**To:** design group
**From:** engineering manager
**Subject:** tea plucking field robot

A tea growers' cooperative cannot find enough hand pluckers for its best leaf. Its machinery workshop wants a field robot that stands astride one row, finds single shoots by camera, plucks them one at a time and collects them. The workshop will build ten a year and maintain them itself.

**Field**
- Hedges are 900 mm wide and 1,500 mm apart. Their tops stand 600 to 700 mm above the alleys.
- The alleys are soft and wet and slope up to 10 degrees. Mean ground pressure must stay under 15 kPa.
- It works in rain, dew, dust and leaf litter.

**Work**
- Pluck the full hedge width over at least 500 mm of row at each stop.
- One shoot every 3 s, with shoots 150 mm apart. A stem takes up to 21 N to cut.
- Hold 3 kg of leaf between emptyings.
- Travel at 0.4 m/s or more, and hold still on the slope with the power off.
- Hitting a stake at plucking depth must not bend the machine.

**Energy**
- The sheds have 48 V chargers. A charge must last 3.5 hours at 500 W average.

**Transport**
- The shed door is 1,850 mm wide and 2,200 mm high. The trailer takes 1,600 mm of length and 250 kg.

**Safety**
- People walk beside it. Emergency stops follow EN ISO 13850, within reach at every corner and from a distance. It restarts only after a deliberate reset.

**Cost and making**
- Aim for 30,000 euros a machine in parts and labour.
- The workshop does general metalwork. Tooling money is 5,000 euros for the whole project, and two fitters assemble with hand tools, without hand-fitting parts to each other.

## Design

**What the hedge leaves us**

With 900 mm hedges at 1,500 mm pitch, each alley runs from 450 to 1,050 mm off the row's centre. The running gear must fit there. Everything fixed over the row must clear 700 mm, and the blades must reach below 600 mm.

Four wheels with contact patches of 130 x 100 mm would put 250 kg on 0.052 m², or 47 kPa. Rubber tracks 130 mm wide with 1,104 mm between wheel centres give 2,453 N / 0.287 m² = 8.5 kPa. Tracks it is.

On 10 degrees, 250 kg pulls back with 426 N. A 400 W motor through a 50:1 right-angle gearbox gives 1.27 x 50 x 0.95 = 60 N m a side. At the sprocket's 92 mm pitch radius that is 1,300 N for both sides. The sprocket stands between the gearbox and an outer flanged bearing, so track pull does not hang on an overhung shaft.

**A gantry over the row**

A jointed arm would need five or six geared joints. A Cartesian gantry needs four screws, and the workshop can make and mend most of its structural pieces. Strokes are 1,000 mm across, 600 mm along and 350 mm down.

The portal is welded from S235 tube, with 80 x 50 x 3 mm cross beams and knee braces against sway. Welding distorts, so its feet have slots along the row, and shims of 0.5 to 4 mm fill the play beside each track unit. The deck of T-slot profile is built separately and bolted on through wide holes, so it settles unstrained.

**One slide, three lengths**

A belt on a 30 mm pulley would turn 1.27 N m into 85 N. The vertical axis must hold 98 N all the time to carry its 10 kg, so a belt there would need a gearbox. Rolled 16 mm ball screws do not:

| Axis | Rated force | Estimated need |
|---|---|---|
| Across, 30 mm lead | 2π x 1.27 x 0.9 / 0.03 = 240 N | 15 kg at 4 m/s² plus slope: 86 N |
| Along, two screws | 480 N | 35 kg at 2.5 m/s² plus slope: 150 N |
| Vertical, 10 mm lead, 0.64 N m | 360 N | 10 kg lifted at 2.5 m/s²: 123 N |

Screw and rotor inertia come on top. Ball screws run back under load, so every slide's motor has a brake.

All four slides share one open aluminium channel, with the same carriage, end blocks and bearings. The section has no hollows, so a simple flat die makes it, and that die is where the tooling money goes. Dowels in a hole and a slot locate the end blocks and nut brackets, so nothing is fitted by hand. A folded cover leaves an 8 mm slot each side, which two polyurethane lips close around the carriage's thin neck.

**When the blades hit a stake**

At full depth the blades hang 766 mm under the bridge's axis. With the head down, the controller limits the along-row drives to 150 N together, the cross drive to 150 N and the horizontal speeds to 100 mm/s. Downhill the slope adds 60 N, so the moment is 210 x 0.766 = 161 N m.

- The head plate's section at its lower screws is 61 x 15²/6 = 2,290 mm³. It sees 210 x 379 / 2,290 = 35 MPa.
- One bridge post stands before the beam and the other behind. Whichever way the head is pulled, one post holds at its screws while the beam's far edge bears 59 mm away. The upright, saddle and cross slide hang ahead of the beam, and their weight can add 23 N m. That post then pulls 184 / 0.059 = 3,100 N, and its 70 x 6 mm steel foot sees 3,100 x 23 / 420 = 170 MPa against 235.
- The cross slide has a single 15 mm rail. 161 N m over half its width is 21 kN on the screws near the carriage. The rail therefore has holes every 30 mm, 40 in all.

A second rail would relieve this, but it costs more and must be set parallel. So the single rail stays open: four M4 screws would take some 5 kN each, about the proof load of class 8.8, by 6.3 mm of aluminium thread. They and the guide blocks must be worked out before release, and a second or wider rail fitted if they fall short. The force limit is part of commissioning.

A limit of 300 N would be too high: with the slope and the hanging weight, the posts' feet would see 277 MPa, past yield. Uphill the slope takes 60 of the 150 N, and a test must show whether the other 90 N still move the bridge against its friction.

**Cutting and carrying one shoot**

A gripper that carried each shoot to the bin could travel over 800 mm and back, some 2 s or more per shoot, and miss the 3 s target. Instead the head cuts, and air takes the shoot away through a 34 mm tube and a self-retracting hose.

The cutter is a pair of scissors: two hardened 420 stainless blades, 2.8 mm thick, on one 8 mm shoulder screw. Disc springs press them together. A standard servo turns a crank whose two pins run in the blades' slotted tails. Near dead centre the ratio is 4.4:1, so 1.07 x 4.4 x 0.8 / 0.09 m gives 42 N where 21 N is needed. The crank's 120 degrees at 400 degrees/s take 0.3 s.

At the bin, the inlet widens from 34 to 56 mm, which cuts air speed to 37%. The leaf lands in a lift-out basket, whose slotted end screens the blower. The bin reaches 183 mm behind its deck bar, so two aluminium stays, clamped under the bar by the bin's own screws, carry its floor out to the rear wall. The inlet pipe runs down beside the bin to where the hose can reach it.

**Making ten a year**

No moulds are justified. Sheet parts are laser-cut and folded, long parts are sawn from tube or profile, and the slides' bearing seats are milled. The picking tube and bin inlet are printed in PA12, since their bends would otherwise need joints. Idlers and rollers are turned from acetal. Motors, drives, rails, screws, tracks, cameras, computer, battery and blower are bought.

**Power, leads and stopping**

A 48 V, 40 Ah lithium iron phosphate pack holds 1,920 Wh. Two cable carriers, bending at about 73 mm, feed the bridge and the saddle. A hanging loop feeds the upright; it bends to about 46 mm, five diameters of the motor lead, so a high-flex lead rated for that must be found or the loop widened. Apart from the battery's gland, every outlet in the control box floor is a socket with its own pairing of size and coding, so a plug fits only one of them.

Four stop buttons on the legs and a radio stop cut blower and shear at once. The drives brake, and 0.3 s later torque and contactor drop and the brakes close. Only the reset button brings it back.

**Order of assembly and service**

Track units come first, then portal, cameras, and the deck with its boxes filled. The along-row slides follow, one set as datum and the other parallel to it. Then come bridge, upright, head, hose and leads. To change a track, the frame is unbolted and lifted off that track unit, the outer side plate and the tensioners are removed, and the idler is slid 52 mm inward. The blades can be reground, and a picked shim restores their spring force.

**Check against the brief**

- **Hedge width:** met only if the steering holds. The blades reach 540 mm left and 460 mm right of centre, against 450. The deck lies 40 mm left, so the right side has only 10 mm to spare. Steered 40 mm right of the row, the machine has 50 mm each way, to be tested.
- **Row length:** met, 600 mm against 500.
- **Hedge height:** met. The blades work from 518 to 868 mm, and the lowest fixed part over the row is at 787 mm.
- **Alley:** met. The machine occupies 545 to 821 mm off centre, within 450 to 1,050.
- **Ground pressure:** met, 8.5 kPa mean at 250 kg, against 15.
- **Speed:** met, 0.51 m/s against 0.4.
- **Slope:** drive force met, 1,300 N against 426; brake holding to be tested.
- **One shoot in 3 s:** to be tested. Motion takes about 1.6 s if full speed is allowed after 100 mm of lift, before any wait for the cameras. The long cross screw turns at 1,600 rpm at full speed and must be checked for whirl.
- **21 N cut:** met by calculation, 42 N.
- **3 kg of leaf:** not shown, to be tested. At roughly 0.1 kg a litre, 3 kg need 30 litres below the inlet. The basket has 436 x 328 x 229 mm = 32.7 litres there; 200 mm wide and 120 mm lower, it would have only about 9. It takes its room upward and to the rear, since the bridge passes close in front. Loose shoots may pack less densely, and the inlet lies near the front side, so the test must also show that the leaf spreads to the rear. If 3 kg won't fit, the bin must grow taller and its inlet move up with it. Full, the basket weighs about 5 kg and is lifted out over a rim 1.48 m up.
- **Stake:** the posts hold the steady force, with 170 MPa against 235; to be tested at 150 N, downhill and at 100 mm/s, since the bridge's momentum adds to the drive force. Some 90 N more at the blades makes the posts yield, so this peak must be worked out first, and their feet thickened if it is higher. Bridge posts, rail screws and guide blocks are the weak points. A sideways hit is limited to the same force and speed, and is to be tested too.
- **3.5 hours at 500 W:** not shown. 1,920 / 500 = 3.8 h, but 91% of the charge must be usable, even from an aged pack. Its maker must confirm that, or a larger pack go in. **48 V:** met by the pack; the cooperative must say whether its chargers suit lithium iron phosphate.
- **Door and trailer length:** met, 1,642 mm wide, 1,997 mm high with the upright at its buffer, and 1,537 mm long, against 1,850, 2,200 and 1,600.
- **250 kg:** to be weighed. The budget is 200 kg, but a fuller estimate is near 230 kg.
- **Rain and dirt:** covers, lips, gaskets and drains are provided; to be tested.
- **Stops and reset:** provided at all four legs and by a radio stop, bought as a set of receiver and hand-held sender; conformity with EN ISO 13850 to be tested.
- **People beside it:** not shown. The bridge closes to 24 mm from the bin, and nothing keeps a hand out; side guards must be added.
- **30,000 euros:** not costed. The shared slide, rolled screws, stock tube and folded sheet serve it.
- **Tooling money:** not costed. One flat die is the only form tool.
- **Assembly without hand-fitting:** met by dowels, slots and picked shims. Whether two fitters can lift the filled deck and the frame must be worked out, or a hoist provided.
- **Ten a year:** every process chosen suits it.

Every test named above comes before release. Three come first: the blades against a stake at 150 N, downhill and sideways; the bridge driven uphill with the same 150 N; and the basket filled with 3 kg of loose shoots.

design.py (build123d, millimetres) builds the pieces and their assembly, and ends with product, the parts list, where each made piece names the folder of its shop programs. Its other words: bodies: what moves as one, the first standing still; joins: how the copies of a body hold; joints: a tree, each at 0 in the pose drawn; stops: copies that meet at the end of a range; loops: pins that close a linkage; couples: gears, screws, belts and cables; cables: drawn only; order: each copy with the way it comes from, and how far; show: about six seconds of the product at work; bends: pressed aside as the other moves; carries: the load of its use; yearly: how many are made in a year; spec: the ratings, loads, sizes and flows of such a product; drives: what moves each axis; tools: tool points with their payload. Part 1 of 6:

FILE: design.py
"""Tea bud plucking robot: a tracked portal frame that straddles one row, with a three-axis ball-screw picker, a suction shear and a bud bin."""
import math
from collections import defaultdict
from functools import cache

from build123d import *


# x runs across the row, y along it (the front is -y), z up from the ground.
EAST, WEST, BACK, FRONT, UP, DOWN = (1, 0, 0), (-1, 0, 0), (0, 1, 0), (0, -1, 0), (0, 0, 1), (0, 0, -1)
ON_BASE = (Align.CENTER, Align.CENTER, Align.MIN)
SIDES = (-1, 1)

# Metric screws
PITCH = {3: 0.5, 4: 0.7, 5: 0.8, 6: 1.0, 8: 1.25, 10: 1.5}
TAP_DRILL = {3: 2.5, 4: 3.3, 5: 4.2, 6: 5.0, 8: 6.8}
CLEAR = {3: 3.4, 4: 4.5, 5: 5.5, 6: 6.6, 8: 9, 10: 11}
CAP_HEAD = {3: (5.5, 3, 2.5), 4: (7, 4, 3), 5: (8.5, 5, 4), 6: (10, 6, 5), 8: (13, 8, 6), 10: (16, 10, 8)}  # ISO 4762: across, high, key
BUTTON_HEAD = {4: (7.6, 2.2, 2.5), 5: (9.5, 2.75, 3), 6: (10.5, 3.3, 4), 8: (14, 4.4, 5)}  # ISO 7380
HEXAGON = {4: (7, 2.8, 3.2, 5), 5: (8, 3.5, 4.7, 6.2), 8: (13, 5.3, 6.8, 9.2), 10: (16, 6.4, 8.4, 11.4)}  # across flats, bolt head, nut, lock nut
CLINCH = {4: (7.9, 2, 5.4), 5: (8.7, 2, 6.4), 6: (11, 4, 8.7)}  # self-clinching nut: across, high, hole
STANDOFF = {3: (4.2, 12), 5: (7.1, 14)}  # self-clinching standoff: hole, length
RIVET_NUT = {4: (6, 10, 4.5), 5: (7, 12, 5.5), 6: (9, 14, 6.5)}  # blind rivet nut with reduced head: hole, length, thread
WASHER = {8: (8.4, 16, 1.6), 10: (10.5, 20, 2)}  # ISO 7089: bore, outside, thick
DOWEL, DOWEL_SEAT, DOWEL_ROOM = (6, 16), 9, 8  # ISO 2338; depth of the hole that it is pressed into, and of the one that goes over it
DOWEL_SLOT = (7, 6.02)  # long, wide: the second dowel of a pair stands in a slot, which takes up the error of their distance
SEAL_WASHER = {4: (4.5, 9, 1), 6: (6.7, 11, 1)}  # bonded seal: bore, outside, thick
LEAD_IN = 0.5  # chamfer of bores and spigots
EDGE_BREAK = 0.3  # of cut edges that a hand meets, on pieces too long for the tumbler; it is cut, but not drawn
BEND_R = 5  # inside, in aluminium sheet of 3 and 4
VENT = 6.6  # hole that vents a welded tube

# Portal frame
FRAME_W = 1500
FRAME_L = 1300
BEAM_Z = 970  # underside over the ground
BEAM_H, BEAM_D, BEAM_WALL = 80, 50, 3
BEAM_HOLES, BEAM_PITCH = 15, 50
CAP_T = 2
LEG_W, TUBE_WALL = 80, 2
BRACE, BRACE_X = 40, 392  # side of the tube; where its lower face meets the beam
SIDE_W, SIDE_H, SIDE_WALL = 40, 60, 1.5  # lengthwise beams
LOW_BEAM_Z = 380
SEAT_L, SEAT_W, SEAT_T, SEAT_OUT = 495, 45, 10, 10
FOOT_Z, FOOT_L, FOOT_H, FOOT_T, FOOT_R = 300, 110, 68, 5, 6
FOOT_BOLT_Z, FOOT_BOLT_Y, FOOT_SLOT = 255, 28, 8  # the slots take up the weldment's error along the row
FOOT_EAR, FOOT_RELIEF = 20, 5  # the ear sets the frame down on the side plates' shoulders
FOOT_SHIM = (90, 40, 2)  # fills the play on each side of a track unit, and is picked from 0.5 to 4 to suit
LEG_CLIPS_Z, BEAM_TIES_Y = (520, 720), (-450, -150, 150, 450)  # they hold the leads
TIE_L, TIE_H, TIE_D, TIE_WALL, TIE_Z = 1320, 80, 20, 1.5, 924
END_Y = FRAME_L / 2
LEG_X, LEG_Y = FRAME_W / 2 - LEG_W / 2, END_Y - BEAM_D / 2
BEAM_MID, BEAM_TOP = BEAM_Z + BEAM_H / 2, BEAM_Z + BEAM_H
BRACE_RUN = LEG_X - LEG_W / 2 - BRACE_X - BRACE / math.sqrt(2)  # of its centre line, across and down
BRACE_L = BRACE_RUN * math.sqrt(2)
TIE_X = LEG_X - LEG_W / 2 - BRACE_RUN + BEAM_Z - TIE_Z  # where the tie bar crosses a brace

WRAP_T, WRAP_R, WRAP_X, WRAP_Z = 0.8, 10, 760, (330, 1048)
WRAP_LOW_EDGE = [(640, 330), (640, 690), (592, 752), (541, 820), (576, 842), (585, 896), (610, 862), (598, 966), (744, 966), (744, 1048)]
WRAP_HIGH_EDGE = [(640, 330), (640, 707), (519, 849), (548, 900), (581, 917), (520, 993), (578, 1037), (640, 1048)]
WRAP_TIES_Z, WRAP_HOLE = (480, 825), 60  # a stop button looks through each hole
TIE_BAND = (4.8, 1.2)  # cable tie: wide, thick

# Track units
TRACK_W, TRACK_T, TREAD_H, TRACK_PITCH, TRACK_LINKS = 130, 9, 9, 48, 58
HORN_W, HORN_H, HORN_GAP = 12, 16, 34
WINDOW_W, WINDOW_L = 14, 24
SPROCKET_TEETH, SPROCKET_T, TOOTH_H, TOOTH_W = 12, 10, 13, (22, 12)
WHEEL_R, ROLLER_R, WHEEL_W, HUB_D, HUB_L, HUB_BORE, WHEEL_EDGE = 88, 50, 30, 50, 60, 29, 2
WHEEL_BEARING = (15, 35, 11, 21.4)  # 6202: bore, outside, width, inner ring
BEARING_GRIP = 0.08  # of the acetal on an outer ring
AXLE_END_D, AXLE_RAMP, AXLE_THREAD = 14.8, 1, 20  # the bearings slip over the ends
# An axle screw clamps the side plate between a thick washer and the floor of a cupped spacer. Its 15 kN give 107 MPa over the idler's slot, and 60 elsewhere.
SPACER_D, SPACER_FLOOR, AXLE_WASHER = 20, 4, (8.4, 21, 4)  # DIN 7349: bore, outside, thick
CHEEK_T, CHEEK_GAP = 5, 140
CHEEK_TOP, CHEEK_NECK = 283, LEG_Y - FOOT_L / 2 - FOOT_RELIEF - FOOT_EAR
CHEEK_EDGE = [(610, 42), (675, 107), (675, CHEEK_TOP), (CHEEK_NECK, CHEEK_TOP), (CHEEK_NECK, 235), (CHEEK_NECK - 20, 215), (440, 215), (330, 105)]  # half a side plate, (y, z); it covers the nips
HUB_HOLE, STAY = 70.4, (420, 160)  # a spare axle stays the two plates beside the sprocket
TAKE_UP, LET_OFF = 12, 52  # the idler's way in its slot: outward to tension the track, and inward, without the jack blocks, so that the horns pass over the wheels
JACK_BLOCK, JACK_GAP, JACK_BOLTS = (16, 20, 44), 18, 14
GEARBOX, GEARBOX_L, GEARBOX_PILOT, GEARBOX_BOLTS = 100, 85, 70, 35  # gearbox and flanged bearing have the same bolt square
TRACK_MOTOR = (80, 170)
OUTPUT_D, OUTPUT_L, OUTPUT_COLLAR = 25, 140, 32
KEY = (8, 7, 40, 4, 3.3)  # DIN 6885: wide, high, long, depth in shaft and hub
DRIVE_HUB_D, DRIVE_HUB_SPAN, DRIVE_FLANGE, DRIVE_PCD = 45, (-30, 20), (80, 12), 62
HUB_SCREW_Z = 11  # set screw on the key
WHEEL_Y = (TRACK_LINKS - SPROCKET_TEETH) * TRACK_PITCH / 4
TRACK_FLOOR = TREAD_H + TRACK_T
WHEEL_Z, ROLLER_Z = TRACK_FLOOR + WHEEL_R, TRACK_FLOOR + ROLLER_R
ROLLERS_Y = (-WHEEL_Y / 2, 0, WHEEL_Y / 2)
CHEEK_X = CHEEK_GAP / 2 + CHEEK_T  # outer face of a side plate
AXLE_L = CHEEK_GAP - 2 * SPACER_FLOOR
AXLE_END_L, WHEEL_FLOAT = (AXLE_L - HUB_L) / 2, 0.4  # the float lets the acetal swell
SPACER_L = AXLE_END_L + SPACER_FLOOR - WHEEL_FLOAT / 2
JACK_Y = -WHEEL_Y + SPACER_D / 2 + JACK_GAP + JACK_BLOCK[1] / 2

# Deck
DECK_X = -40  # the deck lies left of the frame's middle
PROFILE, PROFILE_CORE, PROFILE_VOID = 40, 6.8, (15.5, 5)  # T-slot profile 40, slot 8
SLOT = [(4.1, 0), (4.1, 4.5), (11, 4.5), (11, 7), (6.6, 12.2)]  # half a slot: across, depth
SLOT_LIP, SLOT_DEEP = SLOT[1][1], SLOT[-1][1]
RAIL_L, RAIL_Y, RAIL_Z, RAIL_CAP_T = 1460, 595, 1105, 4
INNER_RAIL_Y = -475
GAUGE = 1250  # between the Y slides
CORE_THREAD = 25
PAD_L, PAD_W, PAD_T, PAD_X = 285, 40, 10, 398
BRACKET_W, BRACKET_H, BRACKET_FOOT, BRACKET_T, BRACKET_BOLT, BRACKET_HOLE = 65, 45, 40, 6, 25, 11  # the wide hole lets the deck settle unstrained
BAR_W, BAR_H, BAR_WALL, BAR_L, INNER_BAR_L = 80, 20, 2, 1460, 1080
INSERT_LIP, INSERT_L, INSERT_WALL, INSERT_GRIP = 2.5, 12, 2, 0.08  # the plastic inserts that close the tubes' sawn ends
BAR_OVERHANG = 25  # its middle from the rail's
BAR_SCREWS_X = (-500, -300, -100, 100, 300, 500)  # from the middle of the deck
BAR_FIXING_X = (-450, 0, 450)
BAR_SCREWS_Y, BAR_ACCESS, BAR_SLEEVE = 20, 12, (6.4, 11.9)
PAD_Z = BEAM_TOP + SEAT_T
BRACKETS_X = (PAD_X - (PAD_L - BRACKET_W) / 2, PAD_X + (PAD_L - BRACKET_W) / 2)
BRACKET_BOLT_Y = RAIL_Y + PROFILE / 2 + BRACKET_BOLT
RAIL_TOP = RAIL_Z + PROFILE / 2
DECK_Z = RAIL_TOP + BAR_H

# Ball-screw slide, the same on every axis. Its own x runs from the motor to the tail, its z from the base to the carriage.
# Rail, screw, bearings and coupling lie under the cover
STROKE = {"X": 1000, "Y": 600, "Z": 350}  # what the controller uses
# A limit switch trips 2 past the stroke, straight into its drive. From 800 mm/s X runs on 2 and brakes in 8, short of the buffers at 15.
OVERTRAVEL, LIMIT_AT = 15, 2
LEAD = {"X": 30, "Y": 30, "Z": 10}
BASE_W, BASE_H, BASE_WALL, BASE_FLOOR = 80, 56, 4, 5
GUIDE_SEAT, GUIDE_PAD = (20, 7), 9  # the extruded pad is milled down to the seat, and leaves a shoulder for the rail
PORT_Y, PORTS_Z, PORT_BOSS = 33.5, (6.5, 22.5), (28, 28)  # screw ports in the base's ends, with a dowel between each two
BASE_SCREWS_Y = 20
BASE_SCREWS_X = {"X": (40, 320, 600, 880, 1160), "Y": (40, 400, 760), "Z": (450, 530)}
DRAINS = {"X": ((100, 600, 1000), 33), "Y": ((30, 400, 770), 8.5)}  # along the base, and over its back; in the wall that lies low, or in both
GUIDE_W, GUIDE_WAIST, GUIDE_SINK, GUIDE_END = 15, 11, 5.3, 5  # profile rail 15
GUIDE_PITCH = {"X": 30, "Y": 60, "Z": 60}  # the upright levers on the X rail, which is ordered with holes at half pitch
BLOCK_H, BLOCK_GAP, BLOCK_W, BLOCK_L, BLOCK_STEEL, BLOCK_BOLTS, BLOCK_THREAD, BLOCKS_X = 28, 4.3, 34, 61.4, 39.4, 13, 6, 32
SCREW_Z = 55
CARRIAGE_L, CARRIAGE_FLOOR, CARRIAGE_CHANNEL, CARRIAGE_W = 128, 5, 40, 68
CARRIAGE_RIB = (4, 2)  # the guide blocks' datum sides lie against it
WING_W, WING_T, WING_Z, CARRIAGE_H = 104, 10, 58, 84
# Each wing passes between base and cover by a thin neck, in a slot of 8 that no finger enters. Two lips shut the slot, and the neck's wedge ends part them
NECK_T, NECK_PLAY, NECK_NOSE = 4, 2, (12, 0.6)  # nose: long, and thick at its tip
LIP_T, LIP_FOOT, LIP_LEAN = 0.6, 6, (2.5, 4.2)  # the foot sticks on the wall's inside, and the lip leans outward: shut, and on the neck
CARRIAGE_BOLTS = (58, 47)
SCREW_D, NUT_D, NUT_L, NUT_FLANGE, NUT_PCD = 16, 28, 57, (48, 40, 10), 38  # DIN 69051; the nuts of both leads are drawn alike
JOURNAL, JOURNAL_THREAD, DRIVE_END, TAIL_END = (12, 36), 14, (10, 15), (10, 11)
NUT_BRACKET_T, NUT_BRACKET_TOP, NUT_BRACKET_LEGS, NUT_BRACKET_BOLTS = 12, 76, (10, 26, 15), (28, (41, 62))
BUFFER_D, BUFFER_STUD, MOTOR_BUFFER_H, TAIL_BUFFER_H = 15, 10, 10, 20  # two at each end; the tail's give 7 before the nut's screws could touch
MOTOR_BUFFER, TAIL_BUFFER = (27, 52), (18.5, 24)
THRUST_BEARING, TAIL_BEARING = (12, 28, 8, 17.1), (10, 26, 8, 15.1)  # 7001, 6000
BEARING_BLOCK_T, BEARING_LIP, BEARING_CLEAR, TAIL_BLOCK_T, TAIL_INSET = 22, 3, 22, 16, 2
HOUSING_L, HOUSING_BORE, HOUSING_FLOOR, HOUSING_SPIGOT, HOUSING_BOLTS = 46, 44, 4, 2.5, (24, 15)
BEARING_SHIM = (20, 28, 0.5)  # DIN 988, picked 0.03 over the gap that is measured, so that the spigot clamps the outer rings
SLEEVE, LOCK_NUT = (17, 8), (17, 10)
COUPLING, COUPLING_X, SET_SCREWS_X, SHAFT_FLAT = (30, 32), -41, (-48, -62), 1
FLANGE_T, FLANGE_BORE, FLANGE_SPIGOT, FLANGE_RECESS, FLANGE_SINK = 15, 36, 3, 3, 9.5
MOTORS = {86: (104, 73, 34.8), 80: (122, 70, 31.8)}  # frame: length, pilot, half the bolt square
MOTOR_FRAME = {"X": 86, "Y": 86, "Z": 80}
MOTOR_FOOT, MOTOR_CAP, MOTOR_SHAFT, MOTOR_CAP_SCREWS = 8, 24, (14, 26), 18  # the cap's screws stand so far inside the frame
COVER_T, COVER_TOP, COVER_BOLTS = 1.5, 80, 15
SWITCH, SWITCH_BOLTS, SWITCH_Z = (28, 8, 18), 7, 47
BLOCK_TOP = GUIDE_SEAT[1] + BLOCK_H
END_BLOCK_H = COVER_TOP - COVER_T
WALL_Y = BASE_W / 2 - BASE_WALL  # the inside of the base's walls and of the cover's skirts
NECK_SPAN, NECK_Z, COVER_LOW = (CARRIAGE_W / 2, WING_W / 2 - WING_T), WING_Z + NECK_T / 2, WING_Z + NECK_T + NECK_PLAY
HOME = MOTOR_BUFFER_H + OVERTRAVEL + CARRIAGE_L // 2  # the carriage's middle where the stroke begins
TAIL_ROOM = OVERTRAVEL + NUT_BRACKET_T + TAIL_BUFFER_H  # behind the carriage where it ends
SWITCHES_X = (MOTOR_BUFFER_H + OVERTRAVEL - LIMIT_AT, -100, LIMIT_AT - TAIL_ROOM)  # limit, home, limit
BASE_L = {axis: HOME + stroke + CARRIAGE_L // 2 + TAIL_ROOM for axis, stroke in STROKE.items()}
FLANGE_X = -BEARING_BLOCK_T - HOUSING_L
MOTOR_X = FLANGE_X - FLANGE_T

Y_FRONT_END, Y_AT = -155, 95  # the bridge's middle at the front of its stroke, and its way from there
X_AT = 120  # the upright's middle
Z_TOP, Z_AT = 1962, 20  # top of the Z motor, and its way down from the top of its stroke

# Bridge
BRIDGE_L, BRIDGE_H, BRIDGE_D, BRIDGE_WALL = 1402, 120, 30, 3
SOCKET_HOLE = {5: 16, 8: 22}  # lets a socket reach a nut inside the tube
SHOE_T, SHOE_REACH = 15, {"left": 76, "right": 140}  # plate on a Y carriage, and how far it reaches outward
POST_W, POST_T, POST_R, POST_FOOT, POST_OUT, POST_BOLTS, POST_FOOT_BOLTS = 70, 6, 6, 38, 38, 34, (22, 29)
SADDLE_T, SADDLE_W, SADDLE_SINK, SADDLE_MARGIN = 15, 140, 6, 9
TROUGH_W, TROUGH_H, TROUGH_T, TROUGH_SPAN, TROUGH_SCREWS_X = 72, 18, 3, (-593, 20), (-560, -330, -100)
TROUGH_HOLES = ((-552, -520), 13)  # for ties, in its front wall
CARRIER_D, CARRIER_END, CARRIER_BOLTS = 24, (40, 56, 36), 22
X_CARRIER_Z, ARM_T, ARM_W, ARM_BOLTS = 1510, 4, 60, (18, (1360, 1395))
UPRIGHT_CLIP_AT = 90  # the Z leads hang in a loop, 365 long, between two clips
SADDLE_CLIP_X, SADDLE_CLIP_TURN = 58, 25  # on the saddle's top edge, turned to the front, so that the loop swings between the boxes and the X motor
SERVO_RUN, WIRE_CLIPS_Z = ((-8, 1635), (20, 1400)), (1610, 1570, 1530)  # the servo's two leads slant down the upright's front: x from its middle, z
WIRE_CLIP, WIRE_CLIP_WAY, WIRE_CLIP_FOOT = (12, 11, 7.5), (8.4, (1.8, 6.2)), (18, 1.5)  # long, wide, high; the way through it: wide, from and to; its foot
TRAY_SPAN, TRAY_W, TRAY_H, TRAY_T, TRAY_Z, TRAY_SCREWS_Y = (110, 550), 104, 46, 3, 1075, (200, 350, 500)
Y_CARRIER_X = 692
BRIDGE_Y = Y_FRONT_END + Y_AT
SHOE_Z = RAIL_TOP + CARRIAGE_H
X_AXIS_Z = SHOE_Z + SHOE_T + BRIDGE_H / 2
BRIDGE_TOP = X_AXIS_Z + BRIDGE_H / 2
X_ORIGIN = DECK_X + STROKE["X"] / 2 + HOME  # the motor end of the X base
SADDLE_Y = BRIDGE_Y - BRIDGE_D / 2 - CARRIAGE_H  # its back
UPRIGHT_Y = SADDLE_Y - SADDLE_T - CARRIAGE_H  # the face that it shows to the front
Z_ORIGIN = Z_TOP - MOTORS[80][0] + MOTOR_X
CARRIAGE_AT = {"X": X_ORIGIN - X_AT, "Y": HOME + Y_AT, "Z": HOME + STROKE["Z"] - Z_AT}
Z_CARRIAGE_Z = Z_ORIGIN - CARRIAGE_AT["Z"]

# Picking head, about the point where the blades meet
BLADE_Z, HEAD_BACK = 848, 21
# The plate is weakest at its lower screws, 379 over the blades: 2,290 mm3, which yields at 1,450 N, three times the Y drives' rated force.
HEAD_W, HEAD_T, HEAD_WINDOW = 72, 15, (30, 165)  # the window lies low, where the moment is small: across, over the blades
MOUTH_D, PIPE_WALL, MOUTH_Z, ELBOW_Z, ELBOW_R, SPIGOT_L = 34, 2, 4, 245, 45, 35  # the riser keeps the hose 260 and more over the blades
PIPE_EARS_Z, PIPE_EAR, PIPE_BOLTS = (34, 235), (62, 5, 14), 25
# The shear is a pair of scissors: two flat blades on one upright pivot, ground on both faces and pressed together by disc springs.
# Each edge passes the pivot by its lap, so the two cross at one point, which runs out from root to tip as they shut.
PIVOT_Y, PIVOT, PIVOT_THREAD, PIVOT_HEAD, PIN_PLAY = -45, (8, 16), (6, 11), (13, 5.5, 4), 0.03  # shoulder screw ISO 7379
# Three disc springs in series give 0.9 of their 1.5 and press with 143 N; the shoulder's +0.25 and 0.15 either way in seat, washers and blades leave 103 to 151 N.
DISC_SPRING, SPRING_FITTED, SPRING_COUNT = (8.2, 16, 0.4, 0.9), 0.6, 3  # DIN 2093 C: bore, outside, thick, free
THRUST_WASHER, PIVOT_SHIM = (8.2, 18, 1), (8, 14, 0.5)  # a washer lies on each blade; the shim, DIN 988, is picked from 0.1 to 1 to set the force, and after a regrind
BLADE_SHEET, BLADE_T, BLADE_W, BLADE_TIP, BLADE_REACH, BLADE_EYE, BLADE_TAIL = 3, 2.8, 14, 8, 20, 12, 13
BLADE_BEVEL, BLADE_LAND, BLADE_LAP, BEVEL_FROM = 30, 0.1, 3, 16
SHEAR_OPEN, CRANK_SWING = 30, 120  # degrees of a blade and of the crank; they stand half open
# A crank on the servo has two pins, and each runs in the slot of one blade's tail. It turns 120 degrees for the blades' 30, and ends near dead centre:
# 4.4 to 1 where the edges meet under the mouth. The rated 1.07 N m x 4.4 x 0.8 over two arms of 45 gives 42 N, against 21 N asked.
SERVO_REACH, CRANK_PINS, CRANK_PIN_D, PIN_GRIP, SLOT_PLAY = 41, {1: (11, 12), -1: (-15, 16)}, 4, 0.02, 0.2  # the right and the left blade's pin: its way toward the pivot, its length
# The right pin ends 0.3 short of its blade's far face, and crosses the left tail over a groove, 1.7 clear. The pins are pressed in to a gauge, so their ends stray 0.5 at most.
TAIL_GROOVE = (31, 14, 1.4, 0.5)  # from the pivot, wide, deep, radius in its corners
CRANK_T, CRANK_W, CRANK_HUB, CRANK_BOLTS, HORN_DISC, HORN_TOP = 5, 12, 22, 7, (20, 3), 18
PIVOT_BLOCK, PIVOT_BLOCK_BOLTS, SHELF_BOLTS, SHELF_T, SHELF_L = (46, 18, 18), 11, 18, 6, 70
SERVO_CASE, SERVO_EARS, SERVO_HOLES, SERVO_UP, SERVO_DOWN, SERVO_AXIS, SPLINE_TOP = (40.4, 20), (54.5, 2.5), (49.5, 10), 10, 26.7, 10.1, 15.4
GUARD_CHIN, GUARD_STEP, GUARD_TOP, GUARD_D, GUARD_WALL, GUARD_BOLTS = (52, 34), 64, 124, (74, 36), 1.6, (30, (76, 100))  # chin: wide, high; depth below and above the step
HEAD_CLIPS = (-11, (210, 310))  # for the servo's leads
# The hose is a self-retracting stretch hose, 320 long at rest and 1,280 at most. Its cuffs are 200 to 1,140 apart, which takes 1,200 along its bends at most.
HOSE_D, CUFF, HOSE_CLIP = 44, (36, 48, 30), (47.6, 49, 9)  # the cuff is stretched over a spigot of 38, and the clip drawn tight on it
SHEAR_AT = SHEAR_OPEN / 2
HEAD_Y = UPRIGHT_Y + HEAD_BACK
HEAD_FRONT = -HEAD_BACK - HEAD_T
HEAD_FOOT = BLADE_T + THRUST_WASHER[2]
SHELF_Z = HEAD_FOOT + PIVOT_BLOCK[2]
SERVO_Y, SERVO_Z = PIVOT_Y - SERVO_REACH, SHELF_Z + SHELF_T + SERVO_EARS[1]
CRANK_TOP = SERVO_Z - HORN_TOP
SPRINGS_TOP = -BLADE_T - THRUST_WASHER[2]
PIVOT_SHIM_Z = SPRINGS_TOP - SPRING_COUNT * SPRING_FITTED
SHOULDER_Z = PIVOT_SHIM_Z - PIVOT_SHIM[2] + PIVOT[1]  # where the pivot screw seats in its block
HEAD_SCREWS_Z = [Z_ORIGIN - along - BLADE_Z for along in BASE_SCREWS_X["Z"]]

# Boxes: length, depth and height over the lid, and their middles
BOXES = {"control": (590, 240, 253), "battery": (380, 240, 185), "bin": (500, 340, 340)}
BOX_AT = {"control": (207, -535), "battery": (-280, -535), "bin": (160, 675)}
BOX_T, LID_H, LID_GAP, LID_BOLT, GASKET = 1.5, 22, 0.5, 14, (10, 6, 4)  # gasket: wide, thick, squeezed
LID_BOLTS = {"control": (-70, 70), "battery": (-150, -50, 50, 150), "bin": (0,)}
GLAND_D, GLAND_PITCH, BATTERY_GLAND_X, GLAND_WAYS = 20, 33, -161, (6, 3.2)  # M20; its seal's two ways: across, from the middle
# The battery's leads come in by a gland; every other lead has a socket of its own in the control box's floor
OUTLETS = ("battery", "left track", "left Y", "left Y switches", "stops", "computer", "radio", "blower", "servo", "X switches", "Z switches", "X", "Z", "right Y switches", "right Y", "right track")
GLANDS_X = [(k - (len(OUTLETS) - 1) / 2) * GLAND_PITCH for k in range(len(OUTLETS))]
# Round connectors in three sizes. Within a size each outlet has its own coding, the angle from the main key to a second one, so a plug fits one socket only
CONNECTORS = {"Motor": (17, ("left track", "left Y", "X", "Z", "right Y", "right track")), "Supply": (15, ("computer", "radio", "blower", "servo")),
              "Signal": (12, ("left Y switches", "stops", "X switches", "Z switches", "right Y switches"))}  # thread, outlets
CODINGS = {"A": 45, "B": 70, "C": 95, "D": 120, "E": 145, "F": 170}
CODED = {name: (kind, coding) for kind, (_, names) in CONNECTORS.items() for name, coding in zip(names, CODINGS)}
SOCKET_H, SOCKET_WALL, SOCKET_KEY, PLUG_L, PLUG_RING, PLUG_THREAD, PLUG_PLAY = 16, 1.5, (1.4, 1), 38, 3, 8, 0.1  # key: wide, high
STUD, STUDS = (4, 8), ((-170, -20), (117, 170))  # flush-head studs in the front: size, and their x and z
PANEL, PANEL_POSTS, PANEL_SLOT = (560, 216, 4), ((-262, 210), (-35, 35)), (530, 36)
UNIT_DEPTH, UNIT_FOOT, UNIT_ROW = 56, 3, 68
UNITS = {"Servo drive": (34, 140, (-225, -180, -135, -90), 1, 6), "Track drive": (70, 150, (-15,), 1, 6), "Terminal strip": (46, 50, (50,), 1, 18), "Converter": (40, 90, (100, 160), 1, 6),
         "Contactor": (54, 80, (-205,), -1, 6), "Safety relay": (36, 100, (-140,), -1, 12), "Fuse block": (70, 45, (-70,), -1, 6), "Drive fuses": (26, 60, (-17,), -1, 6),
         "Precharge relay": (24, 80, (13,), -1, 6), "Return bar": (32, 30, (184,), -1, 12), "Branch fuses": (40, 50, (236,), -1, 12)}  # wide, high, places, row, terminals
FINNED, TERMINAL_PITCH = ("Servo drive", "Track drive", "Converter"), (14, 8)
BOARD, BOARD_R, BOARD_BOLTS, BOARD_AT = (130, 76, 1.6), 3, (60, 33), (95, -66)
BOARD_PLUGS, BOARD_PLUGS_Y = {"supply": 50, "fan": 41, "blower": 32, "servo": 19, "stop": -39, "bus": -49.5}, 32
FAN, FAN_BOLTS, FAN_AT, VENT_SLOT, VENT_SLOTS = (80, 25), 35.75, (238, 150), (5, 56), 7
VENT_HOOD = (92, 20, 2)  # side, deep, wall
BATTERY, BATTERY_X, BATTERY_HANDLE = (315, 225, 150), 25, (110, 120, 16, 27, 5)  # handles: from the middle, long, wide, high, thick
ISOLATOR_AT, CHARGE_AT = (62, 48), (-62, 48)  # in the battery box's left wall
RESET_AT = (-90, 190)  # in the control box's right wall, at the front, outside the picker's reach
BARREL, BARREL_HOLE, BEZEL, BEZEL_RING, RING_GROOVE = (22, 42), 22.3, (32, 12), (24, 2), (23.6, 29, 1.5)
COMPUTER, COMPUTER_X, COMPUTER_BOLTS, COMPUTER_PLATE = (212, 130, 84), -4, (90, 50), (290, 150, 10)
COMPUTER_Y = -38
# The bin's inlet widens to slow the air from 20 to 7 m/s, and blows level into a basket that lifts out
STANDPIPE_AT, STANDPIPE_FLARE, STANDPIPE_FLANGE, STANDPIPE_BOLTS = (-115, 270), (56, 50), (76, 4), 30  # in the left wall: y, z; bore and length of the flare
STANDPIPE_DROP = 120  # straight pipe under the elbow, which brings the mouth down to the hose
# The basket's rim is level with the bin's, in the lid's gasket. The inlet's spigot ends 1 before the basket, whose runners have 0.5 of play: no gap is as wide as the screen's slots.
STANDPIPE_SPIGOT, STANDPIPE_HOLE, BASKET_SEAL = (68, 9), 68.5, 8  # the gasket reaches so far over each grip
BASKET_SPAN, BASKET_W, BASKET_T, BASKET_GRIP, BASKET_INLET, BASKET_RUNNER = (-238, 200), 330, 1.2, 25, 60, (246, 30)  # 32.7 litres lie below the inlet
BASKET_Z = (10, BOXES["bin"][2] - BOX_T - GASKET[2])
SCREEN_SLOT, SCREEN_SLOTS, BIN_DRAINS = (2.5, 70), (38, 3), (4, (-220, 220), 157)  # the drains lie before and behind the deck bar
BIN_STAY = (30, 5, 24)  # wide, thick under the deck bar, and its tongue's reach before the screw
BLOWER, BLOWER_Z, BLOWER_INLET, BLOWER_BOLTS = (124, 58), 100, 44, 52
RADIO, RADIO_X = (42, 36, 29), -493
COUPLER, COUPLER_AT = (58, 14, 16), (14, 10)  # in the radio's lead, on the control box's front: x, and over the deck
STATION, STATION_Z, STATION_EARS = (70, 56, 70), 910, (43, 3)  # one on each leg, behind its wrap

# Cameras
HANGER_X, HANGER_W, HANGER_SPAN, HANGER_T, HANGER_SHELF = -175, 116, (787, 1047), 4, 42
HANGER_WINDOW, HANGER_WINDOW_Z, HANGER_BOLTS = (48, 42), 1008, 41
ROW_CAMERA, ROW_CAMERA_Z, CANOPY_CAMERA, CAMERA_BOLTS = (280, 34, 32), 960, (145, 28, 30), 25
PICK_CAMERA, PICK_TILT, PICK_CAMERA_AT = (152, 50, 80), 25, 62  # it looks down by its tilt, and sees 130 by 80 degrees: the whole stroke; its way down the strap
STRAP_W, STRAP_T, STRAP_L, STRAP_KNEE = 66, 3, 125, 10
STRAP_LIPS, STRAP_BOLTS = (44, 18), (20, 30)
USB_HUB, USB_HUB_X, USB_HUB_Y = (110, 28, 28), 125, -10


# ---------------------------------------------------------------- features that many pieces share

def aim(spot, way):
    """The place at spot whose z points along way."""
    return Plane(origin=spot, z_dir=way).location


def corners(a, b):
    return [(i * a, j * b) for i in SIDES for j in SIDES]


def bore(spots, way, d, depth):
    with Locations(*[aim(spot, way) for spot in spots]):
        Cylinder(d / 2, depth, align=ON_BASE, mode=Mode.SUBTRACT)


def boss(spots, way, d, height):
    with Locations(*[aim(spot, way) for spot in spots]):
        Cylinder(d / 2, height, align=ON_BASE)


def tap(spots, way, m, depth):
    """Blind threads, drilled three pitches deeper."""
    bore(spots, way, TAP_DRILL[m], depth + 3 * PITCH[m])
    bore(spots, way, m, depth)


def seat(spot, way, d, depth):
    """A bore with a lead-in."""
    bore([spot], way, d, depth)
    with Locations(aim(spot, way)):
        Cone(d / 2 + LEAD_IN, d / 2, LEAD_IN, align=ON_BASE, mode=Mode.SUBTRACT)


def spigot(spot, way, d, height):
    """A pilot with a lead-in."""
    boss([spot], way, d, height - LEAD_IN)
    with Locations(aim(spot, way) * Pos(0, 0, height - LEAD_IN)):
        Cone(d / 2, d / 2 - LEAD_IN, LEAD_IN, align=ON_BASE)


def slab(xs, ys, zs, mode=Mode.ADD):
    with Locations(tuple(sum(span) / 2 for span in (xs, ys, zs))):
        Box(*(abs(b - a) for a, b in (xs, ys, zs)), mode=mode)


def both(half):
    return (-half, half)


def outline(points, radius=0):
    """A closed outline, with its corners rounded."""
    turning = sum(a[0] * b[1] - b[0] * a[1] for a, b in zip(points, points[1:] + points[:1]))
    with BuildSketch() as face:
        Polygon(*(points if turning > 0 else points[::-1]), align=None)
        if radius:
            fillet(face.vertices(), radius)
    return face.sketch


def symmetric(half):
    return half + [(-u, v) for u, v in reversed(half) if u]


def folded(points, t, r):
    """Section of a folded sheet: the points run along one face, with the sheet on their left."""
    ways = [(Vector(b) - Vector(a)).normalized() for a, b in zip(points, points[1:])]
    lefts = [Vector(-way.Y, way.X) * t for way in ways]
    other = [Vector(p) + shift for p, shift in zip(points, [lefts[0], *((a + b) / (1 + a.dot(b) / t ** 2) for a, b in zip(lefts, lefts[1:])), lefts[-1]])]
    with BuildSketch() as section:
        Polygon(*points, *[(p.X, p.Y) for p in reversed(other)], align=None)
        for k in range(1, len(ways)):
            outer, inner = (Vector(points[k]), other[k])[::1 if ways[k - 1].cross(ways[k]).Z > 0 else -1]
            fillet(section.vertices().sort_by_distance(outer)[0], r + t)
            fillet(section.vertices().sort_by_distance(inner)[0], r)
    return section.sketch


def tube_section(w, h, wall, r):
    with BuildSketch() as section:
        RectangleRounded(w, h, r)
        if r > wall:
            RectangleRounded(w - 2 * wall, h - 2 * wall, r - wall, mode=Mode.SUBTRACT)
        else:
            Rectangle(w - 2 * wall, h - 2 * wall, mode=Mode.SUBTRACT)
    return section.sketch


def turned(profile):
    """A round body about z from its half section, (r, z)."""
    with BuildPart() as body:
        revolve(Plane.XZ * outline(profile), Axis.Z)
    return body.part


def sleeve_profile(bore_d, d, length):
    return [(bore_d / 2, 0), (d / 2, 0), (d / 2, length), (bore_d / 2, length)]


# ---------------------------------------------------------------- portal frame

BEAM_ROW = [(k - BEAM_HOLES // 2) * BEAM_PITCH for k in range(BEAM_HOLES)]
HANGER_BOLTS_X = [HANGER_X + side * HANGER_BOLTS for side in SIDES]
USB_HUB_BOLTS_X = [USB_HUB_X + side * (USB_HUB[0] / 2 + 6) for side in SIDES]
BRACKET_SPOTS = [side * x for side in SIDES for x in BRACKETS_X]


def cross_beam(end):
    with BuildPart() as beam:
        extrude(Plane.YZ * tube_section(BEAM_D, BEAM_H, BEAM_WALL, 2 * BEAM_WALL), amount=FRAME_W / 2 - CAP_T, both=True)
        bore([(x, -BEAM_D / 2, 0) for x in BEAM_ROW], BACK, CLEAR[8], BEAM_D)
        bore([(x, end * (BRACKET_BOLT_Y - LEG_Y), BEAM_H / 2) for x in BRACKET_SPOTS], DOWN, CLEAR[8], BEAM_WALL)  # the seats' taps run out here
        if end < 0:  # rivet nuts for the hanging plate, the camera's strap and the hub
            bore([(x, -BEAM_D / 2, 0) for x in HANGER_BOLTS_X], BACK, RIVET_NUT[6][0], BEAM_WALL)
            bore([(x, STRAP_BOLTS[1] - BEAM_D / 2, -BEAM_H / 2) for x in both(STRAP_BOLTS[0])], UP, RIVET_NUT[6][0], BEAM_WALL)
            bore([(x, USB_HUB_Y, BEAM_H / 2) for x in USB_HUB_BOLTS_X], DOWN, RIVET_NUT[4][0], BEAM_WALL)
    return beam.part


@cache
def make_front_beam():
    return cross_beam(-1)


@cache
def make_rear_beam():
    return cross_beam(1)


@cache
def make_beam_cap():
    with BuildPart() as cap:
        with BuildSketch():
            RectangleRounded(BEAM_H - BEAM_WALL, BEAM_D - BEAM_WALL, 1.5 * BEAM_WALL)
        extrude(amount=CAP_T)
    return cap.part


@cache
def make_leg():
    with BuildPart() as leg:
        extrude(tube_section(LEG_W, BEAM_D, TUBE_WALL, 2 * TUBE_WALL), amount=BEAM_Z - FOOT_Z)
        bore([(0, BEAM_D / 2, 25)], FRONT, VENT, TUBE_WALL)
        bore([(0, BEAM_D / 2, STATION_Z + z - FOOT_Z) for z in both(STATION_EARS[0])], FRONT, RIVET_NUT[4][0], TUBE_WALL)
        bore([(0, BEAM_D / 2, z - FOOT_Z) for z in LEG_CLIPS_Z], FRONT, RIVET_NUT[5][0], TUBE_WALL)
    return leg.part


BRACE_HOLE = BRACE_L / 2 - (BEAM_Z - TIE_Z) * math.sqrt(2)


@cache
def make_knee_brace():
    long, short = BRACE_L / 2 + BRACE / 2, BRACE_L / 2 - BRACE / 2
    with BuildPart() as brace:
        extrude(Plane.YZ * tube_section(BRACE, BRACE, TUBE_WALL, 2 * TUBE_WALL), amount=long, both=True)
        extrude(Plane.XZ * outline(symmetric([(long, -BRACE / 2), (short, BRACE / 2)])), amount=BRACE, both=True, mode=Mode.INTERSECT)  # mitres
        bore([(x, BRACE / 2, 0) for x in both(BRACE_HOLE)], FRONT, RIVET_NUT[6][0], TUBE_WALL)  # vents, and the tie bar's nuts
    return brace.part


@cache
def make_side_beam():
    with BuildPart() as beam:
        extrude(Plane.YZ * tube_section(SIDE_W, SIDE_H, SIDE_WALL, 2 * SIDE_WALL), amount=END_Y - BEAM_D, both=True)
        bore([(0, 0, -SIDE_H / 2)], UP, VENT, SIDE_WALL)
    return beam.part


SEAT_X = (FRAME_W - SEAT_L) / 2
SEAT_Y = END_Y + SEAT_OUT - SEAT_W / 2


@cache
def make_seat_strip():
    with BuildPart() as strip:
        with BuildSketch():
            RectangleRounded(SEAT_L, SEAT_W, 3)
        extrude(amount=SEAT_T / 2, both=True)
        bore([(x - SEAT_X, BRACKET_BOLT_Y - SEAT_Y, SEAT_T / 2) for x in BRACKETS_X], DOWN, 8, SEAT_T)
    return strip.part


FOOT_HALF = CHEEK_X + FOOT_SHIM[2] + FOOT_T


@cache
def make_foot():
    """A fork over the track unit; its ear points to +y."""
    half, root = FOOT_HALF, FOOT_L / 2 + FOOT_RELIEF
    with BuildPart() as foot:
        extrude(Plane.XZ * folded([(half, -FOOT_H), (half, 0), (-half, 0), (-half, -FOOT_H)], FOOT_T, FOOT_R), amount=FOOT_L / 2, both=True)
        slab(both(half - 2 * FOOT_T - FOOT_R), (0, root), (-FOOT_T, 0))
        slab(both(half), (root, root + FOOT_EAR), (-FOOT_T, 0))
        with BuildSketch(Plane.YZ):
            with Locations(*[(y, FOOT_BOLT_Z - FOOT_Z) for y in both(FOOT_BOLT_Y)]):
                SlotCenterToCenter(FOOT_SLOT, CLEAR[10])
        extrude(amount=half, both=True, mode=Mode.SUBTRACT)
    return foot.part


@cache
def make_foot_shim():
    long, high, thick = FOOT_SHIM
    with BuildPart() as shim:
        with BuildSketch(Plane.YZ):
            RectangleRounded(long, high, 3)
        extrude(amount=thick / 2, both=True)
        bore([(-thick / 2, y, 0) for y in both(FOOT_BOLT_Y)], EAST, CLEAR[10], thick)
    return shim.part


@cache
def make_tie_bar():
    with BuildPart() as bar:
        extrude(Plane.YZ * tube_section(TIE_D, TIE_H, TIE_WALL, 2 * TIE_WALL), amount=TIE_L / 2, both=True)
        bore([(x, -TIE_D / 2, 0) for x in both(TIE_X)], BACK, CLEAR[6], TIE_WALL)
        bore([(x, TIE_D / 2, 0) for x in both(TIE_X)], FRONT, BAR_ACCESS, TIE_WALL)
    return bar.part


@cache
def make_leg_wrap():
    """As it lies on the right legs; turned half round it shows its low edge at the left front."""
    x, y, free = WRAP_X + WRAP_T, END_Y + WRAP_T, 400
    low, high = WRAP_Z
    with BuildPart() as wrap:
        extrude(Plane.XY.offset(low) * folded([(free, -y), (x, -y), (x, y), (free, y)], WRAP_T, WRAP_R), amount=high - low)
        for side, edge in ((-1, WRAP_HIGH_EDGE), (1, WRAP_LOW_EDGE)):
            extrude(Plane.XZ.offset(-side * END_Y) * outline(edge + [(free, high), (free, low)]), amount=2 * WRAP_T, both=True, mode=Mode.SUBTRACT)
            for z in WRAP_TIES_Z:  # slits for the ties
                with Locations((LEG_X - LEG_W / 2 - 1, side * END_Y, z), (WRAP_X, side * (END_Y - BEAM_D - 1), z)):
                    Box(5, 5, TIE_BAND[0] + 3, mode=Mode.SUBTRACT)
        bore([(WRAP_X, y, STATION_Z) for y in both(END_Y - BEAM_D - STATION[2] / 2)], EAST, WRAP_HOLE, WRAP_T)
    return wrap.part


def cable_tie(w, d, r):
    """Drawn tight round w x d."""
    wide, thick = TIE_BAND
    with BuildPart() as tie:
        extrude(tube_section(w + 2 * thick, d + 2 * thick, thick, r + thick), amount=wide / 2, both=True)
        slab((-4, 4), (d / 2, d / 2 + 5), both(wide / 2 + 1))  # the ratchet head
    return tie.part


WRAP_TIE_SPAN = (LEG_X - LEG_W / 2, WRAP_X + WRAP_T)


@cache
def make_wrap_tie():
    return cable_tie(WRAP_TIE_SPAN[1] - WRAP_TIE_SPAN[0], BEAM_D + WRAP_T, 1)


HYBRID_D, LOOM_H = 9, 21  # a motor's lead, and the bundle that goes to the bridge


@cache
def make_beam_tie(over):
    """Round a side beam, the leads on its inner face and what lies over it."""
    return cable_tie(SIDE_W + HYBRID_D, SIDE_H + over, 1)


@cache
def make_gear_motor_tie():
    return cable_tie(TRACK_MOTOR[0], TRACK_MOTOR[0] + HYBRID_D, 1)


# ---------------------------------------------------------------- track units; x is the width, y the length

def track_place(k):
    """Link k on the track's inner face, counted forward from the top of the sprocket; its y points outward."""
    arc = SPROCKET_TEETH // 2
    run = TRACK_LINKS / 2 - arc
    turn, k = (180, k - run - arc) if k >= run + arc else (0, k)
    along, round_by = min(k, run) * TRACK_PITCH, max(k - run, 0) * 180 / arc
    return Rot(0, 0, turn) * Pos(WHEEL_Y - along, 0) * Rot(0, 0, round_by) * Pos(0, WHEEL_R)


@cache
def make_rubber_track():
    between = [track_place(k + 0.5) for k in range(TRACK_LINKS)]
    tread = [(at * Pos(u, v)).position for at in between for u, v in symmetric([(11, TRACK_T), (7, TRACK_T + TREAD_H)])]
    horn = outline(symmetric([(5, -HORN_H), (10, 2)])).face()
    window = outline(symmetric([(WINDOW_L / 2, -TRACK_T), (WINDOW_L / 2, TRACK_T + 1)])).face()  # for the sprocket's teeth
    with BuildPart() as track:
        with BuildSketch(Plane.YZ):
            add(outline([(p.X, p.Y) for p in tread]))
            SlotCenterToCenter(2 * WHEEL_Y, 2 * WHEEL_R, mode=Mode.SUBTRACT)
        extrude(amount=TRACK_W / 2, both=True)
        extrude([Plane.YZ.offset(-WINDOW_W / 2).location * track_place(k) * window for k in range(TRACK_LINKS)], amount=WINDOW_W, mode=Mode.SUBTRACT)
        extrude([Plane.YZ.offset(x).location * at * horn for x in (HORN_GAP / 2, -HORN_GAP / 2 - HORN_W) for at in between], amount=HORN_W)
    return track.part


@cache
def make_side_plate():
    west = -CHEEK_T / 2
    with BuildPart() as plate:
        with BuildSketch(Plane.YZ):
            add(outline(symmetric(CHEEK_EDGE), 12))
            with Locations(*[(y, FOOT_Z - FOOT_T) for y in both(CHEEK_NECK + FOOT_EAR / 2)]):
                Rectangle(FOOT_EAR, 30, align=(Align.CENTER, Align.MAX))  # shoulders for the feet
            with Locations((-WHEEL_Y + (LET_OFF - TAKE_UP) / 2, WHEEL_Z)):
                SlotCenterToCenter(TAKE_UP + LET_OFF, CLEAR[8], mode=Mode.SUBTRACT)
        extrude(amount=CHEEK_T / 2, both=True)
        bore([(west, WHEEL_Y, WHEEL_Z)], EAST, HUB_HOLE, CHEEK_T)
        bore([(west, WHEEL_Y + y, WHEEL_Z + z) for y, z in corners(GEARBOX_BOLTS, GEARBOX_BOLTS)], EAST, CLEAR[10], CHEEK_T)
        bore([(west, y, ROLLER_Z) for y in ROLLERS_Y] + [(west, *STAY)], EAST, CLEAR[8], CHEEK_T)
        bore([(west, JACK_Y, WHEEL_Z + z) for z in both(JACK_BOLTS)], EAST, CLEAR[6], CHEEK_T)
        bore([(west, leg + y, FOOT_BOLT_Z) for leg, y in corners(LEG_Y, FOOT_BOLT_Y)], EAST, CLEAR[10], CHEEK_T)
    return plate.part


# Flanged bearing unit of size 205, on the output shaft's outer end
UCF_A = 95  # side of the flange
UCF_W = 68  # hub diameter at the flange
UCF_E = 2 * GEARBOX_BOLTS  # bolt spacing
UCF_HOLE = 12  # bolt hole
UCF_G = 14  # flange thickness
UCF_HUB = 27  # height of the housing
UCF_I = 16  # height of the bearing's middle
UCF_BORE = OUTPUT_D  # shaft diameter
UCF_SEAT = 52  # ball seat of the insert
UCF_B = 34.1  # inner ring's length
UCF_Z = 35.8  # height in all
UCF_BO = 17  # insert's outer ring width
UCF_RIM = 33.7  # inner ring's outside
UCF_GRUB = 6  # two grub screws, 120 degrees apart
UCF_GRUB_WAYS = [Vector(EAST).rotate(Axis.Z, turn) for turn in (30, 150)]
UCF_END = 5  # grub screws from the long end


@cache
def make_ucf_housing():
    with BuildPart() as housing:
        with BuildSketch():
            RectangleRounded(UCF_A, UCF_A, (UCF_A - UCF_E) / 2)
        extrude(amount=UCF_G)
        fillet(housing.edges().group_by(Axis.Z)[-1], 1.5)
        with Locations((0, 0, UCF_G)):
            Cone(UCF_W / 2 - 0.5, 0.46 * UCF_W, UCF_HUB - UCF_G, align=ON_BASE)
        with Locations(Pos(0, 0, (UCF_G + UCF_HUB) / 2 + 1) * Rot(0, 0, -90) * Rot(0, 90, 0)):  # the grease nipple
            Cylinder(3.5, UCF_W / 2 + 4, align=ON_BASE)
            Cylinder(2.2, UCF_W / 2 + 8, align=ON_BASE)
        with Locations((0, 0, UCF_I)):
            Sphere(UCF_SEAT / 2 + 0.05, mode=Mode.SUBTRACT)  # the insert swivels in this seat
        with Locations((0, 0, UCF_I / 2)):
            Box(UCF_SEAT + 0.1, UCF_BO + 0.6, UCF_I, mode=Mode.SUBTRACT)  # the insert goes in here, turned on edge
        Cylinder(0.42 * UCF_A, 0.7 * UCF_G, mode=Mode.SUBTRACT)  # the back is hollow
        with GridLocations(UCF_E, UCF_E, 2, 2):
            Cylinder(UCF_HOLE / 2, 3 * UCF_G, mode=Mode.SUBTRACT)
    return housing.part


@cache
def make_ucf_outer_ring():
    with BuildPart() as ring:
        with Locations((0, 0, UCF_I)):
            Sphere(UCF_SEAT / 2)
            Cylinder(UCF_SEAT, UCF_BO, mode=Mode.INTERSECT)
            Cylinder(UCF_RIM / 2 + 0.05, UCF_BO, mode=Mode.SUBTRACT)
        with Locations(*[(0, 0, UCF_I + z) for z in both(UCF_BO / 2)]):
            Cylinder(0.2 * UCF_RIM + 0.3 * UCF_SEAT, 2.4, mode=Mode.SUBTRACT)  # the seals lie a little deep
    return ring.part

@cache
def make_ucf_inner_ring():
    with BuildPart() as ring:
        boss([(0, 0, UCF_Z)], DOWN, UCF_RIM, UCF_B)
        chamfer(ring.edges().filter_by(GeomType.CIRCLE), 0.6)
        Cylinder(UCF_BORE / 2, 3 * UCF_B, mode=Mode.SUBTRACT)
        for way in UCF_GRUB_WAYS:
            bore([(0, 0, UCF_Z - UCF_END)], way, UCF_GRUB, UCF_RIM / 2)
    return ring.part


def wheel(radius):
    """Runs between the track's horns, on two 6202 bearings."""
    _, bearing, width, _ = WHEEL_BEARING
    with BuildPart() as body:
        Cylinder(radius, WHEEL_W)
        chamfer(body.edges().filter_by(GeomType.CIRCLE), WHEEL_EDGE)
        Cylinder(HUB_D / 2, HUB_L)
        bore([(0, 0, HUB_L / 2)], DOWN, HUB_BORE, HUB_L)
        for side in SIDES:
            seat((0, 0, side * HUB_L / 2), (0, 0, -side), bearing - BEARING_GRIP, width)
    return body.part


@cache
def make_idler():
    return wheel(WHEEL_R)


@cache
def make_roller():
    return wheel(ROLLER_R)


@cache
def make_axle():
    with BuildPart() as axle:
        half = [(AXLE_END_D / 2 - LEAD_IN, AXLE_L / 2), (AXLE_END_D / 2, AXLE_L / 2 - LEAD_IN), (AXLE_END_D / 2, HUB_L / 2), (WHEEL_BEARING[0] / 2, HUB_L / 2 - AXLE_RAMP)]
        revolve(Plane.XZ * outline([(0, AXLE_L / 2), *half, *[(r, -z) for r, z in reversed(half)], (0, -AXLE_L / 2)]), Axis.Z)
        for side in SIDES:
            tap([(0, 0, side * AXLE_L / 2)], (0, 0, -side), 8, AXLE_THREAD)
    return axle.part


@cache
def make_axle_spacer():
    """A cup over the axle's end; its mouth is at z = 0."""
    with BuildPart() as spacer:
        Cylinder(SPACER_D / 2, SPACER_L, align=ON_BASE)
        bore([(0, 0, 0)], UP, WHEEL_BEARING[0], SPACER_L - SPACER_FLOOR)
        bore([(0, 0, 0)], UP, CLEAR[8], SPACER_L)
    return spacer.part


@cache
def make_jack_block():
    w, d, h = JACK_BLOCK
    with BuildPart() as block:
        Box(w, d, h)
        bore([(0, -d / 2, 0)], BACK, 8, d)
        bore([(-w / 2, 0, z) for z in both(JACK_BOLTS)], EAST, 6, w)
    return block.part


DRIVE_BOLTS = [(DRIVE_PCD / 2 * math.cos(math.radians(a)), DRIVE_PCD / 2 * math.sin(math.radians(a))) for a in range(45, 360, 90)]
SPROCKET_BORE = DRIVE_HUB_D + 0.3


@cache
def make_sprocket():
    root, tip = TOOTH_W
    with BuildPart() as sprocket:
        with BuildSketch():
            Circle(WHEEL_R)
            with PolarLocations(0, SPROCKET_TEETH):
                add(outline([(WHEEL_R - 3, -root / 2), (WHEEL_R, -root / 2), (WHEEL_R + TOOTH_H, -tip / 2), (WHEEL_R + TOOTH_H, tip / 2), (WHEEL_R, root / 2), (WHEEL_R - 3, root / 2)]))
            with PolarLocations(60, 6):
                Circle(16, mode=Mode.SUBTRACT)  # lets the mud through
        extrude(amount=SPROCKET_T / 2, both=True)
        bore([(0, 0, SPROCKET_T / 2)], DOWN, SPROCKET_BORE, SPROCKET_T)
        bore([(x, y, SPROCKET_T / 2) for x, y in DRIVE_BOLTS], DOWN, CLEAR[6], SPROCKET_T)
    return sprocket.part


@cache
def make_sprocket_hub():
    low, high = DRIVE_HUB_SPAN
    flange_d, flange_t = DRIVE_FLANGE
    with BuildPart() as hub:
        boss([(0, 0, low)], UP, DRIVE_HUB_D, -low)
        spigot((0, 0, 0), UP, DRIVE_HUB_D, high)
        boss([(0, 0, -SPROCKET_T / 2)], DOWN, flange_d, flange_t)
        seat((0, 0, low), UP, OUTPUT_D, high - low)
        slab((0, OUTPUT_D / 2 + KEY[4]), both(KEY[0] / 2), DRIVE_HUB_SPAN, Mode.SUBTRACT)  # keyway, DIN 6885
        bore([(x, y, -SPROCKET_T / 2) for x, y in DRIVE_BOLTS], DOWN, 6, flange_t)
        bore([(DRIVE_HUB_D / 2, 0, HUB_SCREW_Z)], WEST, 6, DRIVE_HUB_D / 2)
    return hub.part


KEY_Z = sum(DRIVE_HUB_SPAN) / 2
GEARBOX_THREAD = 14


@cache
def make_gear_motor():
    """The output runs along z through the track's middle at z = 0; the motor lies along -y."""
    frame, length = TRACK_MOTOR
    middle = -CHEEK_X - GEARBOX_L / 2
    with BuildPart() as case:
        slab(both(GEARBOX / 2), both(GEARBOX / 2), (-CHEEK_X - GEARBOX_L, -CHEEK_X))
        fillet(case.edges().filter_by(Axis.Z), 8)
        spigot((0, 0, -CHEEK_X), UP, GEARBOX_PILOT, 22)
        boss([(0, 0, -CHEEK_X - GEARBOX_L)], DOWN, 64, 5)
        with BuildSketch(Plane.XZ.offset(GEARBOX / 2)):
            with Locations((0, middle)):
                RectangleRounded(frame, frame, 12)
        extrude(amount=length - 50)
        boss([(0, -GEARBOX / 2, middle)], FRONT, frame - 6, length)  # brake and encoder
        boss([(0, -GEARBOX / 2 - length, middle)], FRONT, 20, 16)  # cable gland
        bore([(0, 0, 22 - CHEEK_X)], DOWN, OUTPUT_COLLAR + 0.1, 60)
        bore([(x, y, -CHEEK_X) for x, y in corners(GEARBOX_BOLTS, GEARBOX_BOLTS)], DOWN, 10, GEARBOX_THREAD)
    return case.part


@cache
def make_gear_motor_output():
    """Reaches through the outer side plate into the flanged bearing."""
    low = DRIVE_HUB_SPAN[0]
    with BuildPart() as shaft:
        boss([(0, 0, low)], DOWN, OUTPUT_COLLAR, low + CHEEK_X + 37.9)
        spigot((0, 0, low), UP, OUTPUT_D - 0.02, OUTPUT_L)
        with BuildSketch(Plane.YZ.offset(OUTPUT_D / 2 - KEY[3])):
            with Locations((0, KEY_Z)):
                SlotOverall(KEY[2], KEY[0], rotation=90)
        extrude(amount=KEY[1], mode=Mode.SUBTRACT)
    return shaft.part


@cache
def make_key():
    with BuildPart() as key:
        with BuildSketch():
            SlotOverall(KEY[2], KEY[0])
        extrude(amount=KEY[1])
    return key.part


# ---------------------------------------------------------------- deck

def profile_outline(cells):
    """The outside of a T-slot profile, one or two cells wide, and its voids."""
    half, slot = PROFILE / 2, [(-u, depth) for u, depth in SLOT] + SLOT[::-1]
    middles = [(k - (cells - 1) / 2) * PROFILE for k in range(cells)]
    wide, edge, (inset, void) = cells * half, 1.5, PROFILE_VOID
    lower = [(edge - wide, -half), *[(m + u, depth - half) for m in middles for u, depth in slot], (wide - edge, -half)]
    right = [(wide, edge - half), *[(wide - depth, u) for u, depth in slot], (wide, half - edge)]
    voids = [[(x + u, y + v) for u, v in symmetric([(void / 2, -void / 2), (void / 2, void / 2)])] for x, y in corners(wide - half + inset, inset)]
    if cells == 2:
        voids.append(symmetric([(6, -17), (6, -11), (12.5, -4.5), (12.5, 4.5), (6, 11), (6, 17)]))
    return lower + right + [(-u, -v) for u, v in lower + right], voids, middles


def t_slot_profile(cells, length, tapped):
    edge, voids, middles = profile_outline(cells)
    with BuildPart() as profile:
        with BuildSketch(Plane.YZ):
            add(outline(edge))
            for void in voids:
                add(outline(void), mode=Mode.SUBTRACT)
            with Locations(*[(m, 0) for m in middles]):
                Circle(PROFILE_CORE / 2, mode=Mode.SUBTRACT)
        extrude(amount=length / 2, both=True)
        for side in SIDES if tapped else ():
            bore([(side * length / 2, m, 0) for m in middles], (-side, 0, 0), 8, CORE_THREAD)
    return profile.part


SIDE_RAIL_L, INNER_RAIL_L = 2 * RAIL_Y - PROFILE, GAUGE - 2 * PROFILE
RAIL_JOINTS_X = [x + m for x, m in corners(GAUGE / 2, PROFILE / 2)]
RAIL_SINK = 14


@cache
def make_cross_rail():
    with BuildPart() as rail:
        add(t_slot_profile(1, RAIL_L, False))
        spots = [(x, -PROFILE / 2, 0) for x in RAIL_JOINTS_X]
        bore(spots, BACK, CLEAR[8], PROFILE)
        bore(spots, BACK, RAIL_SINK, SLOT_LIP)
    return rail.part


@cache
def make_side_rail():
    with BuildPart() as rail:
        add(t_slot_profile(2, SIDE_RAIL_L, True))
        bore([(INNER_RAIL_Y, -PROFILE, 0)], BACK, CLEAR[8], 2 * PROFILE)
        bore([(INNER_RAIL_Y, -PROFILE, 0)], BACK, RAIL_SINK, SLOT_LIP)
    return rail.part


@cache
def make_inner_rail():
    return t_slot_profile(1, INNER_RAIL_L, True)


@cache
def make_rail_cap():
    with BuildPart() as cap:
        with BuildSketch():
            RectangleRounded(PROFILE, PROFILE, 3)
        extrude(amount=RAIL_CAP_T)
        spigot((0, 0, 0), DOWN, PROFILE_CORE + 0.08, 10)  # a ribbed pin, drawn plain
    return cap.part


@cache
def make_insert(w, h, wall, r):
    """Its lip lies on the tube's end at z = 0, and its hollow shank is pressed in."""
    wide, high = w - 2 * wall + INSERT_GRIP, h - 2 * wall + INSERT_GRIP
    with BuildPart() as insert:
        with BuildSketch():
            RectangleRounded(wide, high, INSERT_WALL)
        extrude(amount=-INSERT_L)  # ribbed, drawn plain
        chamfer(insert.edges().group_by(Axis.Z)[0], LEAD_IN)
        with BuildSketch():
            Rectangle(wide - 2 * INSERT_WALL, high - 2 * INSERT_WALL)
        extrude(amount=-INSERT_L, mode=Mode.SUBTRACT)
        with BuildSketch():
            RectangleRounded(w, h, r)
        extrude(amount=INSERT_LIP)
    return insert.part
